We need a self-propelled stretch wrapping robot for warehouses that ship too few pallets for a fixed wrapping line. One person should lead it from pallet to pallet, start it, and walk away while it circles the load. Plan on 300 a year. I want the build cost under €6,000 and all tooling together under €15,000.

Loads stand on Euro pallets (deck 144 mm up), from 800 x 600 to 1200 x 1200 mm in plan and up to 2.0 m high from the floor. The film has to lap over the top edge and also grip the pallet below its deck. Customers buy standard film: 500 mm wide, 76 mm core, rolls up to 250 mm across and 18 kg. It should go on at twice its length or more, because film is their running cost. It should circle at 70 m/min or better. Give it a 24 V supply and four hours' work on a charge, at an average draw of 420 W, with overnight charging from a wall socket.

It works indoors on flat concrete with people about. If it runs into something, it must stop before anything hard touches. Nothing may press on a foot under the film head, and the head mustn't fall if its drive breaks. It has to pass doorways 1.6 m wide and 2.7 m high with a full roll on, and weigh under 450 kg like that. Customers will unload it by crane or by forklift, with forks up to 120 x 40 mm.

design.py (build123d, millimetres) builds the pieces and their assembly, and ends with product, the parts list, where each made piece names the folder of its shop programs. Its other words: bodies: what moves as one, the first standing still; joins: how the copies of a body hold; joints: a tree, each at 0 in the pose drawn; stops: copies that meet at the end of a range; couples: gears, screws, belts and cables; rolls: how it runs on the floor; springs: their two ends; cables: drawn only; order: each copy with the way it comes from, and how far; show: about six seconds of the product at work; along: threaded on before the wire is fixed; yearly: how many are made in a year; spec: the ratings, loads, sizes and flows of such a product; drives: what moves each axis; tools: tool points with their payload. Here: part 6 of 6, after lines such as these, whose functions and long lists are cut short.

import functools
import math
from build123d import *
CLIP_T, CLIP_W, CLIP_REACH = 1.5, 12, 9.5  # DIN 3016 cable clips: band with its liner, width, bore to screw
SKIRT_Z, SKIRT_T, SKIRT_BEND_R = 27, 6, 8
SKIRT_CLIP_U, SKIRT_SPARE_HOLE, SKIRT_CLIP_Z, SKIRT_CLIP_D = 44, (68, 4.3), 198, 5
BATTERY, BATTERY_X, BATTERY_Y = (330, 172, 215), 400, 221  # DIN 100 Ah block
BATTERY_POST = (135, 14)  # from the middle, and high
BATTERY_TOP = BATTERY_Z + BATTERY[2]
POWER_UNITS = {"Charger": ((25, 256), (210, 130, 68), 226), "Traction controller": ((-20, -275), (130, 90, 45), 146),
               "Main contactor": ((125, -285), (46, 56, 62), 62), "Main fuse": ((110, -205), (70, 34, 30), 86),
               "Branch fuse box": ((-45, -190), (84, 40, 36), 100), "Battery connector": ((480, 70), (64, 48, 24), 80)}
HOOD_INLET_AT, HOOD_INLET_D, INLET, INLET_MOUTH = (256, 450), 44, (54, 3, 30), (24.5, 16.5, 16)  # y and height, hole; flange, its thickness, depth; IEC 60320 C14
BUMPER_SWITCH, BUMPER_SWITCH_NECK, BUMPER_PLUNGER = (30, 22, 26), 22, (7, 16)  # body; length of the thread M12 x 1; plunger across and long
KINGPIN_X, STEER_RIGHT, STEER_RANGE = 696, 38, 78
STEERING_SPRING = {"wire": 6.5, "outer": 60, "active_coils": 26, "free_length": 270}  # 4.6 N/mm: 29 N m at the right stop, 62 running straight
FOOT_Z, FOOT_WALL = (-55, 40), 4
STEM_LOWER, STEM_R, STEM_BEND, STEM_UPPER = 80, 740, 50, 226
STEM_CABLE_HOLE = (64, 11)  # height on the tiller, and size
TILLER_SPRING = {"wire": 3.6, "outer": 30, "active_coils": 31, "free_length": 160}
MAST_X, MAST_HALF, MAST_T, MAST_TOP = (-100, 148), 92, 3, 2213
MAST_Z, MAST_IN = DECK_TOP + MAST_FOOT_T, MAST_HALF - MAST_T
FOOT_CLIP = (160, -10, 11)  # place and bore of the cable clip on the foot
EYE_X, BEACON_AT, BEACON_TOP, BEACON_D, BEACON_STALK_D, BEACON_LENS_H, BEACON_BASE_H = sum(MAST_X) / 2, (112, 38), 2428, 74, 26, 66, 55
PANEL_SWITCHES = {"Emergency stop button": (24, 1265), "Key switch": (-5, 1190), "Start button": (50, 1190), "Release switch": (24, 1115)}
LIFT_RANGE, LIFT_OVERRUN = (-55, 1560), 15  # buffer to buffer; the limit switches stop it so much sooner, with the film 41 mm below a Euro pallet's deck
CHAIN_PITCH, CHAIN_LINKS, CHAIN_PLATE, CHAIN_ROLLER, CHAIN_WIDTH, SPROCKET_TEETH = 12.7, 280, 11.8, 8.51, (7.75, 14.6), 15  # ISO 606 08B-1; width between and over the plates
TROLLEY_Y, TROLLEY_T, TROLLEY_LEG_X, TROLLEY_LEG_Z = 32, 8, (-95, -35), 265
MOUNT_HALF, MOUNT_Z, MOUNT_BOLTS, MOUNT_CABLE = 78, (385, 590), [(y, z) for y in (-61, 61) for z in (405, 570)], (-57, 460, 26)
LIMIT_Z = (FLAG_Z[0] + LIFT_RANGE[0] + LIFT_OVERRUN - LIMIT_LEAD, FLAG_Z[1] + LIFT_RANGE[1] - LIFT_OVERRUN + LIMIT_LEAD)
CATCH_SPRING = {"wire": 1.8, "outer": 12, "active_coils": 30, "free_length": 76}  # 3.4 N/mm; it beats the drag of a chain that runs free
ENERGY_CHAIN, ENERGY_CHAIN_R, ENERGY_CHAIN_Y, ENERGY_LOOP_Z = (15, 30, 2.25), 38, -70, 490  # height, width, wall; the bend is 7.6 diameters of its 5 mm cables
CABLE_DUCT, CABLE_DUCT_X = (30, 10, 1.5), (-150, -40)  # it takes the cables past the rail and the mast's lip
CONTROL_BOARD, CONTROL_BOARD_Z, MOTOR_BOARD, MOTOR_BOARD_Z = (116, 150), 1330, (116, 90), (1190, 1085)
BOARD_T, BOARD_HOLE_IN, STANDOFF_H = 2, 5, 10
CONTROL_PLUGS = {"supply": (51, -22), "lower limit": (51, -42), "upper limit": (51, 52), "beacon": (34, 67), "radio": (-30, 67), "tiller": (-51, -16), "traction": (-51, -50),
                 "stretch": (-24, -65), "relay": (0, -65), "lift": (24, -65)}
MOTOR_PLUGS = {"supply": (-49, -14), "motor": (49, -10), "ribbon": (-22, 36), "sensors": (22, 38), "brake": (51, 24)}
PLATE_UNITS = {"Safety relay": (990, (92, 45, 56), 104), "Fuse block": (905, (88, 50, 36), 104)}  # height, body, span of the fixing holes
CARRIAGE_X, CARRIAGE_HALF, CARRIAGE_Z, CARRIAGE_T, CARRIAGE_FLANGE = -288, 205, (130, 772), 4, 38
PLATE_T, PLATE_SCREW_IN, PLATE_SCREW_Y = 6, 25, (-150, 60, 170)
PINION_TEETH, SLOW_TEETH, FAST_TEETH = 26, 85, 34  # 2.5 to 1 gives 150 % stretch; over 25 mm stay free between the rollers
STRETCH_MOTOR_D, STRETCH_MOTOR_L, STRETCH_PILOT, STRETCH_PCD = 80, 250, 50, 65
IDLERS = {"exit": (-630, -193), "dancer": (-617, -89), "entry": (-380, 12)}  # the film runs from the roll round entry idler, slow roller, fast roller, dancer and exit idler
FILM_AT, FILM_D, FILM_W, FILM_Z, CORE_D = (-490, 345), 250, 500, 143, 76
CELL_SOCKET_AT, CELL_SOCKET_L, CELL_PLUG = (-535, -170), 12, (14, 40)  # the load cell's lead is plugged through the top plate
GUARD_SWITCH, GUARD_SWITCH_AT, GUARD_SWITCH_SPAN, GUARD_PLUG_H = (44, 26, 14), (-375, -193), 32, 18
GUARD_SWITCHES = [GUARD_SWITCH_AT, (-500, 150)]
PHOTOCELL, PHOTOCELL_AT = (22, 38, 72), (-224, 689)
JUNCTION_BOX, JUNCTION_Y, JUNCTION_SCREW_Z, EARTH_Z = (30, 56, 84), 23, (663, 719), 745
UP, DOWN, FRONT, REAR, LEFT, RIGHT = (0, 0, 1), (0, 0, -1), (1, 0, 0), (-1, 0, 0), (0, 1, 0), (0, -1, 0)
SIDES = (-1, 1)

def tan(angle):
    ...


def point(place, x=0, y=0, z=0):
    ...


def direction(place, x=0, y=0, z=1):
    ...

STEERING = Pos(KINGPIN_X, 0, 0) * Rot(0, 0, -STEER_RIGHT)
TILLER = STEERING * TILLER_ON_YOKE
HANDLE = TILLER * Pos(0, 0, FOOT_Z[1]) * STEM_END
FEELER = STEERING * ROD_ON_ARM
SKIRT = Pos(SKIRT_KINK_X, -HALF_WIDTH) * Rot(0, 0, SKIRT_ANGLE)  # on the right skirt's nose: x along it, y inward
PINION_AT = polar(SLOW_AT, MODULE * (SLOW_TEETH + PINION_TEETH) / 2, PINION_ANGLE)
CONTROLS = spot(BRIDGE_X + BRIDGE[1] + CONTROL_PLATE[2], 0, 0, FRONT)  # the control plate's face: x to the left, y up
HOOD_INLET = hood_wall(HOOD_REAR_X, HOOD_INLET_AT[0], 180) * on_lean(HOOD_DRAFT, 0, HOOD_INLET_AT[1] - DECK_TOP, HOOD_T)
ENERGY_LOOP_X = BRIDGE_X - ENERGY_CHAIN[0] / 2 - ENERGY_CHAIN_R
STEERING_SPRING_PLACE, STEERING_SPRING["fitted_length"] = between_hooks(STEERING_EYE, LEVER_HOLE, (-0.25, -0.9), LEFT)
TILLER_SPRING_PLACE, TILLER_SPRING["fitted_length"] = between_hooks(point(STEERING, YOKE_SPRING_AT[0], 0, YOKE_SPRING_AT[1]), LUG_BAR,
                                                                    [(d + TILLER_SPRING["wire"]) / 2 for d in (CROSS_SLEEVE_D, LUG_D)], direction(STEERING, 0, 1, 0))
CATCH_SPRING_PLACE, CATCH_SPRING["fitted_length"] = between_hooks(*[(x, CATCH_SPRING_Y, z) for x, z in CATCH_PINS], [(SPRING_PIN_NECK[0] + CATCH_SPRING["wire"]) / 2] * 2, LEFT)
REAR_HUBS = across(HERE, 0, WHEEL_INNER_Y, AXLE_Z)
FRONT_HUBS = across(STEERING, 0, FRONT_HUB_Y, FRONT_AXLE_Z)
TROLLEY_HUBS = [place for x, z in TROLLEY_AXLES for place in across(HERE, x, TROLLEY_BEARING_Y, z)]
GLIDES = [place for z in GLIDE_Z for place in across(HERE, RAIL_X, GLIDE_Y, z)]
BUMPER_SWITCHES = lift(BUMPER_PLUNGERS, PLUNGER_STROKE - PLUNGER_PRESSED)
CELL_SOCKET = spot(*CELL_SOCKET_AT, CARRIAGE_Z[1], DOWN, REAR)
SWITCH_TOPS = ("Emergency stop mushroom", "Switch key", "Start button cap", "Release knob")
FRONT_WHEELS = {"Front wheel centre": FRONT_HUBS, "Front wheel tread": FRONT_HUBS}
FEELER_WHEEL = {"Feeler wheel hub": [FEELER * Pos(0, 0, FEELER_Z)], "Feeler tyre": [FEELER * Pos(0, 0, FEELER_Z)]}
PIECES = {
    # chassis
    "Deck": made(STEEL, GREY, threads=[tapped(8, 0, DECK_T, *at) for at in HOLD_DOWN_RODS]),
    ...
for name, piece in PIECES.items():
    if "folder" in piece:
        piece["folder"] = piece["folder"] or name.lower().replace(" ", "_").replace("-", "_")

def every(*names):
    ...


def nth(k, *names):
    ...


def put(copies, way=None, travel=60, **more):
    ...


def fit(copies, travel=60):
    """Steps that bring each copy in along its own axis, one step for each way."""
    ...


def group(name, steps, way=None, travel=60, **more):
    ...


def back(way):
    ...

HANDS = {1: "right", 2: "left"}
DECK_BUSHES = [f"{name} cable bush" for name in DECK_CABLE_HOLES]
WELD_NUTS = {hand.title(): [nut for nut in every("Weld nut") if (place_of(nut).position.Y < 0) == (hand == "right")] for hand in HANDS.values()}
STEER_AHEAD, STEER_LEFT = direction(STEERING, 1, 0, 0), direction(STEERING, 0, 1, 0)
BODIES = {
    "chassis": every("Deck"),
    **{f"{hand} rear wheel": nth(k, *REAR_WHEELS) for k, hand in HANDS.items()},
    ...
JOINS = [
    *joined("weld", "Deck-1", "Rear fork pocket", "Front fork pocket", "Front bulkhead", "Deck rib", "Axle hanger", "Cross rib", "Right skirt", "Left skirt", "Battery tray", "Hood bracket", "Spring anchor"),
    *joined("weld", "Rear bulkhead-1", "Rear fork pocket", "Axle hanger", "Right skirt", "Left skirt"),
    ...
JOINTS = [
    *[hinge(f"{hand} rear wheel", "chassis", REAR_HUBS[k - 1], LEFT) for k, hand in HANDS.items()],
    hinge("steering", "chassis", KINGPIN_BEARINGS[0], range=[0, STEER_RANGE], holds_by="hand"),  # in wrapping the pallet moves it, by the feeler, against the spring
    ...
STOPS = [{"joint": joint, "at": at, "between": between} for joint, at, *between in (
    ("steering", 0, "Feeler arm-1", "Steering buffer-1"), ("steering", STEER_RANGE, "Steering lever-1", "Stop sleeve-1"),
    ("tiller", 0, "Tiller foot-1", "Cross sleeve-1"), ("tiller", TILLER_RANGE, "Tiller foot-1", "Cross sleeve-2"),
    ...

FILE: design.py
COUPLES = [
    {"follows": "lift shaft", "drive": "lift", "ratio": 360 / SPROCKET_TEETH / CHAIN_PITCH, "between": ["Drive sprocket-1", "Attachment link-1"], "belt": "Lift chain-1"},
    {"follows": "idler sprocket", "drive": "lift shaft", "between": ["Idler sprocket-1", "Drive sprocket-1"], "belt": "Lift chain-1"},
    {"follows": "slow roller", "drive": "stretch pinion", "ratio": -PINION_TEETH / SLOW_TEETH, "between": ["Slow gear-1", "Pinion-1"]},
    {"follows": "fast roller", "drive": "slow roller", "ratio": -SLOW_TEETH / FAST_TEETH, "between": ["Fast gear-1", "Slow gear-1"]},
]

# ---------------------------------------------------------------- order of assembly
# Every screw in a tapped hole gets medium thread lock; only those that hold a turning part say so in their names
# Chassis, mast, yoke, tiller and trolley are welded and coated before any bought part goes on. Here each weldment's steps stand with its fittings
# The springs are stretched onto their anchors, and the steering spring is then set by its eye bolt. Here they are put in at their fitted length
# The whole machine is hoisted by its lifting eye, with the carriage down; or it is lifted by its fork pockets, with the film roll off, the carriage down and the forks spread to the pockets' outer walls.
# The bumper band's legs are spread onto their brackets. Each bumper switch is screwed in until the band holds its plunger in by PLUNGER_PRESSED, then locked and wired.
# For service the hood comes off with the tiller lowered.
TILLER_UP, HANDLE_LEFT = direction(TILLER), direction(HANDLE, 0, 1, 0)

CHASSIS_STEPS = [
    put(every("Deck")),
    *[put(every(name), DOWN, 400) for name in ("Rear fork pocket", "Front fork pocket", "Front bulkhead", "Deck rib", "Axle hanger", "Cross rib", "Rear bulkhead", "Axle pad")],
    put(every("Right skirt"), RIGHT, 200), put(every("Left skirt"), LEFT, 200),
    put(every("Battery tray", "Hood bracket", "Spring anchor"), UP, 150),
    *fit(every(*DECK_BUSHES, "Steering buffer", "Steering buffer nut")), put(every("Transaxle", "Half shaft"), DOWN, 300), *fit(every("Axle screw")),
    *[step for k in HANDS for step in (*fit(nth(k, "Wheel key"), 20), put(nth(k, "Rear wheel centre", "Rear tyre"), direction(REAR_HUBS[k - 1]), 100))],
    *fit(every("Rear wheel washer", "Rear wheel bolt with thread lock")),
]
STEERING_STEPS = [
    *group("kingpin housing", [put(every("Kingpin housing")), put(nth(1, "Kingpin bearing inner ring", "Kingpin bearing outer ring"), DOWN), put(every("Bearing spacer"), UP, 100),
                               put(nth(2, "Kingpin bearing inner ring", "Kingpin bearing outer ring"), UP)], UP, 120),
    *fit(every("Housing screw")),
    *group("yoke", [put(every("Front axle")), put(nth(1, "Yoke cheek"), back(STEER_LEFT), 150), put(nth(2, "Yoke cheek"), STEER_LEFT, 150), put(every("Yoke head"), UP), put(every("Kingpin"), UP),
                    put(every("Cross sleeve"), STEER_AHEAD, 250), *fit(every("Cross bolt"), 100), *fit(every("Cross bolt nut")),
                    *[put(nth(k, "Front wheel bearings", *FRONT_WHEELS), direction(FRONT_HUBS[k - 1]), 100) for k in HANDS], *fit(every("Front wheel washer", "Front wheel bolt with thread lock"))], DOWN, 450),
    *fit(every("Lever spacer", "Steering lever", "Kingpin washer", "Kingpin bolt with thread lock", "Stop post", "Stop post screw", "Stop sleeve")),
    *group("spring eye bolt", [put(every("Spring eye bolt")), put(nth(1, "Spring adjusting nut"), REAR)], FRONT), *fit(nth(2, "Spring adjusting nut")), put(every("Steering spring"), UP),
    put(every("Feeler arm"), RIGHT, 100), *fit(every("Arm screw")),
    *group("feeler", [put(every("Feeler rod")), put(every("Wheel collar"), DOWN, 120), put(every("Feeler wheel bearings", *FEELER_WHEEL), DOWN, 120), put(every("Height ring"), UP, 200),
                      *fit(every("Collar set screw", "Ring set screw", "Feeler rod washer", "Feeler rod screw with thread lock"))], direction(FEELER, 0, -1, 0), 200),
    put(every("Clamp jaw"), direction(FEELER, 0, -1, 0)), *fit(every("Clamp screw")),
]
TILLER_STEPS = [
    *group("tiller", [put(every("Tiller foot")), put(every("Tiller stem"), TILLER_UP), put(nth(1, "Handle loop"), back(HANDLE_LEFT)), put(nth(2, "Handle loop"), HANDLE_LEFT),
                      put(every("Spring lug"), direction(TILLER, -1, 0, 0)), *fit(every("Tiller bush", "Stem cable bush", "Button pod", "Pod screw", "Drive button"))], path=[direction(STEERING, 170, 0, 0), (0, 0, 300)]),
    *fit(every("Tiller pin"), 100), *fit(every("Tiller pin washer", "Dome nut")), put(every("Tiller spring"), DOWN),
]
BUMPER_STEPS = [
    *[put(nth(k, "Bumper bracket"), way) for k, way in zip(HANDS, (LEFT, RIGHT))], *fit(every("Bracket screw", "Slot washer", "Slot screw")),
    put(every("Bumper band"), DOWN, 150), put(every("Band clamp plate"), DOWN, 150), *fit(every("Band screw")),
    *[put(nth(k, "Bumper switch", "Bumper switch plunger", "Bumper switch nut"), direction(BUMPER_SWITCHES[k - 1]), 40) for k in HANDS],
    *fit(every("Skirt clip screw", "Skirt cable clip", "Skirt clip nut"), 30),
]
TROLLEY_STEPS = [
    put(every("Mounting plate")), put(every("Trolley cheek"), FRONT), put(every("Catch bar"), FRONT), *fit(every("Trolley axle"), 180), put(every("Energy chain bracket", "Cable duct"), RIGHT),
    *[step for k, glide in enumerate(GLIDES, 1) for step in (put(nth(k, "Glide screw"), direction(glide), 80), put(nth(k, "Glide lock nut"), path=[direction(glide, z=-16), (-100, 0, 0)]))],
    *fit(every("Cheek spring pin"), 30),
    *group("catch", [put(every("Catch pawl")), *fit(every("Catch boss", "Chain anchor", "Pawl spring pin"))], path=[(6, 0, -40), (100, 0, 0)]),
    *fit(every("Catch pivot screw", "Catch pivot nut"), 110), put(every("Catch spring"), FRONT),
    *[step for k, hub in enumerate(TROLLEY_HUBS, 1) for step in group(f"trolley roller {k}", [put(nth(k, "Trolley roller")), put(nth(k, "Trolley bearing inner ring", "Trolley bearing outer ring"), back(direction(hub)))], direction(hub))],
    *fit(every("Trolley circlip", "Glide button")),
]
MAST_STEPS = [
    put(every("Right mast half")), *fit(WELD_NUTS["Right"]), put(every("Plate bridge"), LEFT, 200),
    put(nth(1, "Guide rail"), UP, 2050),
    *group("left mast half", [put(every("Left mast half")), *fit(WELD_NUTS["Left"]), put(nth(2, "Guide rail"), UP, 2050)], LEFT, 100), put(every("Mast cap"), UP), put(every("Mast foot"), DOWN, 200),
    put(every("Motor plate"), UP), *fit(every("Foot cable clip", "Foot clip screw")),
    put(every("Hinge pin half"), FRONT), *fit(every("Upper buffer"), 20), put(every("Beacon base", "Beacon lens"), UP),
    put(every("Radio window"), path=[(0, 40, 0), (250, 0, 0)]), put(every("Radio module"), path=[(0, 40, 0), (250, 0, 0)]),
    *[put(nth(k, "Limit switch"), path=[(0, -60, 0), (-200, 0, 0)]) for k in (1, 2)], *fit(every("Limit switch screw")),
    *[step for name, top in zip(PANEL_SWITCHES, SWITCH_TOPS)
      for step in (put(every(name, top), LEFT), put(every(name + " nut"), path=[(0, -70, 0), (250, 0, 0)]))],
    *fit(every("Tension screw"), 80), *fit(every("Lifting eye", "Lifting eye nut")), put(every("Tension nut")[:2], DOWN, 40),
    *group("tension fork", [put(every("Tension fork")), put(every("Idler sprocket", "Idler sprocket bearing"), DOWN, 80), *fit(every("Idler sprocket bolt", "Idler sprocket nut"), 80)], path=[(0, 0, -60), (250, 0, 0)]),
    put(every("Tension nut")[2:], path=[(0, 0, -16), (60, 0, 0)]),
    *group("trolley", TROLLEY_STEPS, DOWN, 450), *fit(every("Attachment link", "Link screw"), 200),
    *group("lift drive", [put(every("Lift motor", "Lift motor shaft")), *fit(every("Lift key"), 20), *fit(every("Drive sprocket", "Sprocket set screw"))], FRONT, 250), *fit(every("Lift motor screw")),
    put(every("Lift chain"), in_place="threaded"),
    put(every("Energy chain", "Energy chain moving end"), in_place="threaded"),
    put(every("Energy chain screw"), path=[(-20, 0, 0), (0, 40, 0), (-250, 0, 0)]), put(every("Moving end screw"), path=[(20, 0, 0), (0, 36, -20), (250, 0, 0)]),
    *group("control plate", [put(every("Control plate")), *fit(every("Board standoff", "Control board", "Motor board", "Board screw", *PLATE_UNITS, "Plate unit screw", "Plate unit nut"))], FRONT, 100),
    *fit(every("Control plate screw", "Mast cover")),
    *group("mast door", [put(every("Mast door")), put(every("Hinge socket half"), LEFT)], path=[(0, 0, 25), (30, -30, 0)]),
    *fit(every("Mast cover screw", "Tablet pocket", "Tablet pocket screw")),
]


def roller_steps(k, journal):
    rings = lambda n: nth(n, "Roller bearing inner ring", "Roller bearing outer ring")
    return [put(nth(k, "Roller tube")), put(nth(k, "Roller facing"), UP, 620), *fit(nth(k, "Lower journal") + every(journal)), put(rings(2 * k - 1), DOWN), put(rings(2 * k), UP, 80)]


def idler_steps(k):
    rings = lambda n: nth(n, "Idler bearing inner ring", "Idler bearing outer ring")
    return [put(nth(k, "Idler tube")), put(rings(2 * k - 1), DOWN), put(nth(k, "Idler spacer"), UP, 600), put(rings(2 * k), UP), put(nth(k, "Idler shaft"), UP, 680),
            put(nth(k, "Lower idler sleeve"), DOWN), put(nth(k, "Upper idler sleeve"), UP, 80)]


CARRIAGE_STEPS = [
    put(every("Carriage front plate")), put(every("Bottom plate"), DOWN), *fit(every("Bottom plate screw", "Junction box", "Junction box screw", "Earth washer", "Earth bolt", "Earth nut", "Mount bolt", "Guard pin")),
    put(every("Carriage side plate"), LEFT), *fit(every("Side plate front screw", "Side plate foot screw")),
    put(every("Guard switch", "Guard switch plug"), UP), *fit(every("Guard switch screw")),
    *fit(every("Photocell bracket", "Photocell washer", "Photocell bolt", "Photocell bolt nut")), put(every("Photocell", "Photocell lens"), FRONT), *fit(every("Photocell screw", "Photocell nut")),
    *fit(every("Lower bearing flange") + every("Flange screw")[:6]),
    *group("slow roller", roller_steps(1, "Slow journal"), UP), *group("fast roller", roller_steps(2, "Fast journal"), UP),
    *[step for k, name in enumerate(IDLERS, 1) for step in group(f"{name} idler", idler_steps(k), UP)],
    put(every("Top plate"), UP, 80), put(every("Top plate screw"), path=[(0, 0, -14), (-400, 0, 0)]), *fit(every("Side plate top screw")),
    *fit(every("Upper bearing flange") + every("Flange screw")[6:] + every("Idler screw", "Load cell", "Load cell screw", "Dancer screw")),
    put(every("Load cell socket", "Load cell plug"), DOWN, 30),
    put(every("Stretch motor", "Stretch motor shaft"), path=[(0, 0, -50), (0, -250, 0)]), *fit(every("Stretch motor screw")),
    *fit(every("Pinion key", "Fast gear key", "Hub key"), 15), *fit(every("Pinion", "Fast gear")),
    *group("slow gear", [put(every("Slow gear")), *fit(every("Coupling hub", "Coupling screw"))], UP), *fit(every("Gear washer", "Gear screw with thread lock", "Pinion washer", "Pinion screw with thread lock")),
    *fit(every("Cover bracket", "Cover bracket screw", "Gear cover", "Gear cover screw", "Brake disc", "Film spindle") + nth(1, "Spindle bolt with thread lock"), 130),
    *group("film mandrel", [put(every("Lower cone")), *fit(every("Mandrel tube", "Upper cone"))], UP, 600), *fit(every("Spindle washer") + nth(2, "Spindle bolt with thread lock")),
    *group("guard", [put(every("Guard plate")), *fit(every("Striker screw") + every("Striker nut")[:2], 80)], DOWN, 80), *fit(every("Guard nut")),
    *fit(every("Striker nut")[2:4] + every("Striker washer")), *fit(every("Striker nut")[4:]),
]
ORDER = [
    *CHASSIS_STEPS, *STEERING_STEPS, *BUMPER_STEPS,
    *group("mast", MAST_STEPS, UP, 200), *fit(every("Mast screw")),
    *group("chain guard", [put(every("Chain guard")), put(every("Catch rack"), FRONT)], path=[(-40, 0, 0), (0, 0, 320), (-200, 0, 0)]), *fit(every("Chain guard screw")), *fit(every("Lower buffer"), 30),
    *group("film carriage", CARRIAGE_STEPS, REAR, 100), *fit(every("Mount washer", "Mount nut", "Trailing cable bush")),
    *fit(every(*POWER_UNITS, "Power unit screw", "Battery", "Hold-down rod", "Hold-down bar", "Hold-down nut"), 100),
    put(every("Hood"), path=[(0, 0, 330), (800, 0, 0)]), *fit(every("Hood washer", "Hood screw", "Hood plug", "Mains inlet")), *TILLER_STEPS,
    put(every("Tablet"), UP, 200), put(every("Film roll"), UP, 560),
]

# ---------------------------------------------------------------- cables


def cable(d, *corners, finish="black rubber"):
    """A cable through (x, y, z) corners, each bent to 3.3 diameters. A body's name says what carries the corners after it; between two bodies it hangs free."""
    runs, through = [], []
    for corner in corners if isinstance(corners[0], str) else ("chassis", *corners):
        runs.append((corner, [])) if isinstance(corner, str) else runs[-1][1].append(Vector(corner))
    for body, line in runs:
        ways = [(b - a).normalized() for a, b in zip(line, line[1:])]
        marks = [(line[0], ways[0])]
        for at, a, b in zip(line[1:], ways, ways[1:]):
            reach = 3.3 * d * tan(a.get_angle(b) / 2)
            marks += [(at - a * reach, a), (at + b * reach, b)]
        through += [[body, [round(v, 1) for v in at], [round(v, 3) for v in way]] for at, way in [*marks, (line[-1], ways[-1])]]
    return {"d": d, "finish": finish, "through": through}


POST_Z, POST_REAR, POST_FRONT = BATTERY_TOP + 7, BATTERY_X - BATTERY_POST[0] - 10, BATTERY_X + BATTERY_POST[0]
BOARD_X = point(CONTROLS, z=STANDOFF_H + BOARD_T)[0]
PLUG_X, BOX_X = BOARD_X + 12, CARRIAGE_X - CARRIAGE_T - JUNCTION_BOX[0] / 2
BOX_BOTTOM = sum(JUNCTION_SCREW_Z) / 2 - JUNCTION_BOX[2] / 2
BUSH_Y, BUSH_Z, _ = MOUNT_CABLE
GUARD_PLUG_Z, DUCT_Y = CARRIAGE_Z[0] + GUARD_SWITCH[2] + GUARD_PLUG_H, -TROLLEY_Y - TROLLEY_T - CABLE_DUCT[1] / 2
FOOT_CLIP_Z, SKIRT_CABLE_Z = MAST_Z + CLIP_T + FOOT_CLIP[2] / 2, SKIRT_CLIP_Z - CLIP_REACH - SKIRT_CLIP_D / 2
BUMPER_CABLE = [*[point(SKIRT, u, SKIRT_T + CLIP_T + SKIRT_CLIP_D / 2, SKIRT_CABLE_Z) for u in (20, 68)], point(SKIRT, 105, 48, SKIRT_CABLE_Z),
                *[point(BUMPER_SWITCHES[0], -BUMPER_SWITCH[0] / 2 - x, 0, BUMPER_SWITCH_NECK + BUMPER_SWITCH[2] / 2) for x in (60, 0)]]
TILLER_CABLE_LOOP = [(70, 250), (70, 150), (105, 150), (105, 190)]  # it hangs between the yoke's cheeks and pays out as the tiller is lowered
RED = "red rubber"
CONTROL = {name: (PLUG_X, y, CONTROL_BOARD_Z + z) for name, (y, z) in CONTROL_PLUGS.items()}
LIFT_BOARD, STRETCH_BOARD = ({name: (PLUG_X, y, middle + z) for name, (y, z) in MOTOR_PLUGS.items()} for middle in MOTOR_BOARD_Z)


def trailing(k, box_y):
    """The corners of the k-th cable of the energy chain: down from its fixed end, round the loop, over to the duct, and through the bush to the junction box."""
    y, step, (rising, falling) = ENERGY_CHAIN_Y + 5.4 * (k - 1.5), 5.5 * (1.5 - k), (ENERGY_LOOP_X + s * ENERGY_CHAIN_R for s in SIDES)
    aside, over = 5.5 * (k % 2 - 0.5), 5.5 * (0.5 - k // 2)
    return ((110, y, 1490), (falling, y, 1490), (falling, y, ENERGY_LOOP_Z + 5),
            "lift", (rising, y, ENERGY_LOOP_Z + 5), (rising, y, 580 + step), (30 + step, DUCT_Y, 580 + step), (30 + step, DUCT_Y, BUSH_Z - step), (-170, DUCT_Y, BUSH_Z - step),
            (-250, BUSH_Y + aside, BUSH_Z - over), (-335 - over, BUSH_Y + aside, BUSH_Z - over), (-335 - over, BUSH_Y + aside, 560 + aside), (BOX_X - 6, box_y, 620), (BOX_X - 6, box_y, BOX_BOTTOM))


def plugged(at, out=16):
    """The last two corners of a cable that goes straight into a plug."""
    return (at[0] + out, *at[1:]), at


# Rails. B+: two 12 V 100 Ah batteries in series through the battery connector, 24 V, and the 80 A main fuse; 16 mm2 as far as the contactor, the controller and the branch fuse box.
#   0 V: battery minus to the return bar of the branch fuse box, 16 mm2; from there to the controller, and as the second core of every feed. The charger gives 12 A through a 15 A fuse, 2 x 2.5 mm2.
#   Drive rail: B+ behind the main contactor (100 A). It feeds the traction controller (70 A) and, through a 40 A fuse and 2 x 6 mm2, the fuse block: 20 A for each motor board.
#   Control rail: B+ through a 7.5 A fuse and 2 x 1.5 mm2 to the fuse block: 3 A through the key switch to the control board (5 V, 0.5 A for its logic), and 2 A to the safety relay.
# Traction motor, 21 A, 52 A peak: traction controller, 2 x 6 mm2. Its brake and encoder: the same controller, 6 x 0.5 mm2.
# Lift motor, 11 A, 20 A peak, with brake and encoder: upper motor board, 2 x 2.5, 2 x 0.5 and 4 x 0.25 mm2.
# Stretch motor, 13 A, 28 A peak, with encoder: lower motor board, by the energy chain (two cores of 4 mm2, and 7 x 0.14 mm2) and the junction box.
# Emergency stop, both bumper switches (held shut by the band) and both guard switches (held shut by the guard's weight) lie in series on the safety relay's two channels;
#   the guard has a cable of its own, 4 x 0.25 mm2, that touches no board. The charger's lockout opens the relay too; the start button resets it.
#   Its three contacts lie in the leads of the contactor's coil, the traction brake and the lift brake, so both brakes close in 50 ms, whatever the boards do.
# The release switch is held by hand. To the left it bridges only the guard, and the board only raises the carriage; to the right only the bumper, and the robot only creeps backward.
#   It never bridges the emergency stop. From the tiller, and in reverse, the robot creeps at 20 m/min, and only with the carriage down.
CABLES = [
    # batteries, fuses, contactor, controller, charger
    cable(8, (POST_FRONT, 10 - BATTERY_Y, POST_Z), (POST_FRONT, -118, POST_Z), (POST_FRONT, -118, 515), (500, 70, 515), (500, 70, 377), finish=RED),

    cable(8, (460, 70, 377), (460, 70, 515), (POST_FRONT, 118, 515), (POST_FRONT, 118, POST_Z), (POST_FRONT, BATTERY_Y - 10, POST_Z), finish=RED),
    cable(8, (POST_REAR, -BATTERY_Y, POST_Z), (132, -205, POST_Z), (132, -205, 383), finish=RED),
    cable(8, (104, -205, 383), (104, -205, 460), (115, -272, 460), (115, -272, 415), finish=RED),
    cable(8, (102, -300, 372), (45, -300, 372), finish=RED),
    cable(8, (75, -203, 367), (-3, -203, 367), finish=RED),
    cable(8, (138, -272, 415), (138, -272, 495), (-35, -202, 495), (-35, -202, 389), finish=RED),
    cable(8, (POST_REAR, BATTERY_Y, POST_Z), (168, 200, POST_Z), (168, 120, 545), (168, -150, 545), (-22, -191, 545), (-22, -191, 389)),
    cable(8, (-72, -190, 389), (-72, -190, 450), (-72, -260, 450), (-72, -260, 398)),
    cable(8, (130, 215, 380), (158, 215, 380), (158, 150, 520), (158, -165, 520), (-52, -178, 520), (-52, -178, 389)),
    # the inlet's lead is plugged into the charger; its loop lets the hood be lifted clear before the plug is drawn
    cable(7, point(HOOD_INLET, z=-INLET[2]), (205, 320, 450), (205, HOOD_INLET_AT[0], 460), (40, HOOD_INLET_AT[0], 460), (40, HOOD_INLET_AT[0], 421)),
    # traction motor, brake and encoder
    cable(9, (24, -230, 380), (24, -165, 380), (24, -165, 260), (-8, -70, 255), (28, -70, 235)),
    cable(6, (37, -230, 376), (37, -165, 376), (37, -165, 273), (37, 40, 273), (68, 88, 273), (68, 88, 252)),
    # up the mast: both rails to the fuse block, the controller's signals, the contactor's coil, the traction brake's loop, the charger's lockout
    cable(12, (-11, -179, 389), (-11, -179, 435), (100, -168, 435), (212, -140, 400), (212, -50, 400), (128, -50, 400), (128, -50, 780), (100, -30, 830), (100, -30, 880)),
    cable(6, (-30, -170, 374), (-30, -140, 374), (170, -135, 380), (190, -30, 380), (128, -30, 380), (128, -30, 760), (100, -10, 830), (100, -10, 880)),
    cable(6, (10, -230, 378), (10, -140, 395), (164, -135, 440), (164, -50, 440), (110, -60, 440), (124, -80, 540), (124, -80, 1230), *plugged(CONTROL["traction"], 26)),
    cable(4, (125, -257, 405), (125, -235, 405), (165, -150, 462), (165, -58, 462), (132, -60, 462), (132, -78, 520), (132, -78, 930), (126, -60, 990), (126, -46, 990)),
    cable(4, (30, -240, 398), (30, -240, 478), (165, -150, 478), (165, -56, 478), (116, -60, 478), (116, -80, 540), (116, -80, 978), (116, -46, 978)),
    cable(4, (60, 191, 400), (60, 140, 400), (162, 120, 508), (162, 50, 508), (132, 50, 508), (132, 78, 600), (132, 78, 980), (122, 46, 980)),
    # control plate
    cable(8, (100, -44, 915), (100, -74, 915), (100, -74, 1040), (137, -58, 1120), *plugged(LIFT_BOARD["supply"], 36)),
    cable(8, (100, -30, 930), (137, -52, 955), *plugged(STRETCH_BOARD["supply"], 36)),
    cable(4, (105, 0, 930), (105, 0, 967.5)),
    cable(4, (105, 0, 1012.5), (105, 0, 1030), (130, 0, 1060), *plugged(CONTROL["relay"], 29)),
    cable(4, *plugged(STRETCH_BOARD["ribbon"], 22)[::-1], *plugged(CONTROL["stretch"], 22)),
    cable(4, *plugged(LIFT_BOARD["ribbon"], 14)[::-1], *plugged(CONTROL["lift"], 14)),
    # lift motor, switches, beacon and radio
    cable(9, LIFT_BOARD["motor"], (134, 56, 1160), (126, 64, 1080), (118, 64, 620), (118, 52, 560), (118, 52, 496)),
    cable(4, *plugged(LIFT_BOARD["brake"], 16)[::-1], (110, 78, 1190), (110, 78, 1003), (110, 46, 1003)),
    cable(4, (110, 46, 978), (110, 78, 978), (110, 78, 620), (104, 60, 560), (104, 60, 492)),
    cable(5, *plugged(LIFT_BOARD["sensors"], 26)[::-1], (128, 78, 1190), (120, 82, 1100), (120, 82, 620), (130, 62, 560), (130, 62, 492)),
    cable(4, (2, 70, LIMIT_Z[0]), (84, 70, LIMIT_Z[0]), (84, 82, 640), (84, 82, 1230), (118, 82, 1288), *plugged(CONTROL["lower limit"])),
    cable(4, (2, 70, LIMIT_Z[1]), (84, 76, LIMIT_Z[1]), (84, 76, 1480), (118, 76, 1420), *plugged(CONTROL["upper limit"])),
    cable(5, (31.5, 55, 1265), (55, 72, 1265), (136, 72, 1265), (136, 72, 1003), (120, 46, 1003)),
    cable(4, (100, 44, 915), (100, 72, 915), (100, 72, 1060), (-5, 72, 1060), (-5, 55, 1120), (-5, 55, 1182.5), finish=RED),
    cable(4, (-5, 55, 1197.5), (-5, 55, 1235), (50, 72, 1235), (100, 72, 1235), (110, 72, 1255), *plugged(CONTROL["supply"], 24), finish=RED),
    cable(3, (90, 44, 900), (90, 66, 900), (90, 66, 1320), (116, 62, 1340), *plugged((PLUG_X, CONTROL["supply"][1], CONTROL["supply"][2] + 4))),
    cable(5, (24, 55, 1107.5), (24, 55, 990), (60, 76, 990), (95, 76, 990), (95, 46, 990)),
    cable(4, (50, 55, 1182.5), (50, 70, 1140), (130, 70, 1140), (130, 30, 1100), (125, 30, 1012.5)),
    cable(5, (*BEACON_AT, MAST_TOP - 12), (*BEACON_AT, 1480), *plugged(CONTROL["beacon"], 20)),
    cable(4, (65, -78, 1918.5), (65, -78, 1800), (110, -40, 1700), (110, -30, 1470), *plugged(CONTROL["radio"])),
    # bumper switches and tiller
    *[cable(5, (100 + 12 * k, -46, 1002), (100 + 12 * k, -67, 1002), (90 + 12 * k, -67, 640), (90 + 12 * k, y, 520), (90 + 12 * k, y, FOOT_CLIP_Z - 1.5), (400, y, FOOT_CLIP_Z - 1.5), (450 + 10 * k, -100, 385),
            (450 + 10 * k, -100, SKIRT_CABLE_Z), (490, s * 335, SKIRT_CABLE_Z), *[(u, -s * v, z) for u, v, z in BUMPER_CABLE])
      for k, s in enumerate(SIDES) for y in [FOOT_CLIP[1] - 2.6 * s]],
    cable(5, *plugged(CONTROL["tiller"], 37)[::-1], (138, -70, 1270), (138, -70, 640), (136, FOOT_CLIP[1], 540), (136, FOOT_CLIP[1], FOOT_CLIP_Z + 3), (300, FOOT_CLIP[1], FOOT_CLIP_Z + 3),
          (400, 10, 366), (560, 10, 366), (640, 125, 390), (770, 115, 390), (770, 45, 390), (770, 45, 325),
          "steering", *[point(STEERING, x, 20, z) for x, z in TILLER_CABLE_LOOP], point(STEERING, 135, 18, 190),
          "tiller", point(TILLER, -30, 0, STEM_CABLE_HOLE[0]), point(TILLER, 2, 0, STEM_CABLE_HOLE[0]),
          *[point(TILLER * Pos(-STEM_R, 0, FOOT_Z[1] + STEM_LOWER) * Rot(0, -a, 0), STEM_R + 2) for a in range(0, STEM_BEND + 1, 10)], point(HANDLE, 4, 0, -30), point(HANDLE, 4, 0, -5), point(HANDLE, 0, 12, 9)),
    *[cable(2, "tiller", point(HANDLE, 4 * s, 12, 9), point(HANDLE, 8 * s, 0, 5), point(HANDLE, 4 * s, -12, 9)) for s in SIDES],
    # carriage
    *[cable(5, *plugged((PLUG_X, STRETCH_BOARD["motor"][1], STRETCH_BOARD["motor"][2] + 2.6 * s), 37)[::-1], (138, 14 + 2.6 * s, 1200), (138, 14 + 2.6 * s, 1490 - 40), *trailing(k, 2 + 6 * k), finish=colour)
      for k, s, colour in ((3, 1, RED), (2, -1, "black rubber"))],
    cable(5, *plugged(STRETCH_BOARD["sensors"], 26)[::-1], (127, 4, 1450), *trailing(1, 8)),
    cable(5, (122, -20, 1012.5), (122, -20, 1040), (136, -40, 1090), (136, -40, 1450), *trailing(0, 2)),
    cable(7, "lift", (BOX_X, 25, BOX_BOTTOM), (BOX_X, 25, 480), (*PINION_AT, 480), (*PINION_AT, CARRIAGE_Z[1] - STRETCH_MOTOR_L)),
    cable(5, "lift", (BOX_X, -5, 670), (-318, -134, 640), (-268, -134, 630), (-268, -200, 612), (-275, -196, 545), (-275, -232, 520), (-275, -244, 560), (-275, PHOTOCELL_AT[0], 600), (-275, PHOTOCELL_AT[0], 627)),
    cable(3, "lift", (BOX_X, 51, 720), (BOX_X, 78, 720), (-345, 70, 755), (-345, -186, 755), (-560, -190, 764), (-604, -196, 764), (-604, -166, 756), point(CELL_SOCKET, CELL_PLUG[1], 0, CELL_SOCKET_L + CELL_PLUG[0] / 2 + 1)),
    cable(4, "lift", point(CELL_SOCKET, z=-PLATE_T - 4), (*CELL_SOCKET_AT, 802), (-590, -110, 802), (-590, 36, 790), (IDLERS["dancer"][0], 36, 790), (IDLERS["dancer"][0], 3, 790)),
    cable(4, "lift", (BOX_X, 42, BOX_BOTTOM), (BOX_X, 42, 200), (-320, -170, 200), (*GUARD_SWITCH_AT, 200), (*GUARD_SWITCH_AT, GUARD_PLUG_Z)),
    cable(4, "lift", (BOX_X + 8, 42, BOX_BOTTOM), (BOX_X + 8, 42, 139), (-345, 42, 139), (-400, 150, 134), (-440, GUARD_SWITCHES[1][1], 134), (-455, GUARD_SWITCHES[1][1], 190), (*GUARD_SWITCHES[1], 190),
          (*GUARD_SWITCHES[1], GUARD_PLUG_Z)),
    # the carriage rides on plastic rollers, so the film's static drains by this lead and the sensor cable's screen
    cable(3, "lift", (BOX_X, 45, BOX_BOTTOM + JUNCTION_BOX[2]), (BOX_X, 45, EARTH_Z + 3), (CARRIAGE_X - CARRIAGE_T - 4, JUNCTION_Y + 6.5, EARTH_Z), finish="#7fb532 rubber"),
    cable(3, "lift", *[(x, y, 728) for x, y in ((-615, -140), (-605, -76), (-628, -76), (-643, -205), (-620, -207), (-615, -141))]),
]

product = {
    "name": "Self-propelled stretch wrapping robot",
    "yearly": 300,
    "pieces": PIECES,
    "bodies": BODIES,
    "joins": JOINS,
    "joints": JOINTS,
    "stops": STOPS,
    "couples": COUPLES,
    "springs": [{"copy": "Steering spring-1", "from": ["chassis", point(STEERING_SPRING_PLACE)], "to": ["steering", point(STEERING_SPRING_PLACE, z=STEERING_SPRING["fitted_length"])]},
                {"copy": "Tiller spring-1", "from": ["steering", point(TILLER_SPRING_PLACE)], "to": ["tiller", point(TILLER_SPRING_PLACE, z=TILLER_SPRING["fitted_length"])]},
                {"copy": "Catch spring-1", "from": ["catch", point(CATCH_SPRING_PLACE)], "to": ["lift", point(CATCH_SPRING_PLACE, z=CATCH_SPRING["fitted_length"])]}],
    "drives": [*[{"joint": f"{hand} rear wheel", "by": ["Transaxle-1", f"Half shaft-{k}"], "rated": 20, "peak": 50, "speed": 478, "brake": True} for k, hand in HANDS.items()],
               {"joint": "lift", "by": ["Lift motor-1", "Lift motor shaft-1"], "rated": 1100, "peak": 1800, "speed": 83, "brake": True},
               {"joint": "stretch pinion", "by": ["Stretch motor-1", "Stretch motor shaft-1"], "rated": 5.2, "peak": 11, "speed": 2520}],
    "tools": [{"on": "Lower cone-1", "at": (*FILM_AT, FILM_Z), "payload_kg": 18}],
    "rolls": {"along": FRONT, "wheels": [[f"{hand} {axle} wheel", f"{tyre}-{k}"] for axle, tyre in (("rear", "Rear tyre"), ("front", "Front wheel tread")) for k, hand in HANDS.items()]},
    "cables": CABLES,
    "order": ORDER,
    "show": [{"move": {"steering": STEER_RIGHT}, "seconds": 1},
             {"move": {"roll": 700, "lift": LIFT_RANGE[1] - LIFT_OVERRUN, "stretch pinion": -2400, "film roll": -270, "feeler wheel": -290}, "seconds": 3, "steady": True},
             {"move": {"roll": 0, "lift": LIFT_RANGE[0] + LIFT_OVERRUN, "stretch pinion": -4800, "film roll": -540, "feeler wheel": 0}, "seconds": 2, "steady": True},
             {"move": {"steering": STEER_RANGE, "tiller": 40}, "seconds": 1}, {"move": {"steering": 0, "tiller": 0, "lift": 0}, "seconds": 1}],
    "spec": {"size": [None, 1270, BEACON_TOP], "grams": 350000, "volts": 24, "watts": 420, "run_hours": 4},
}
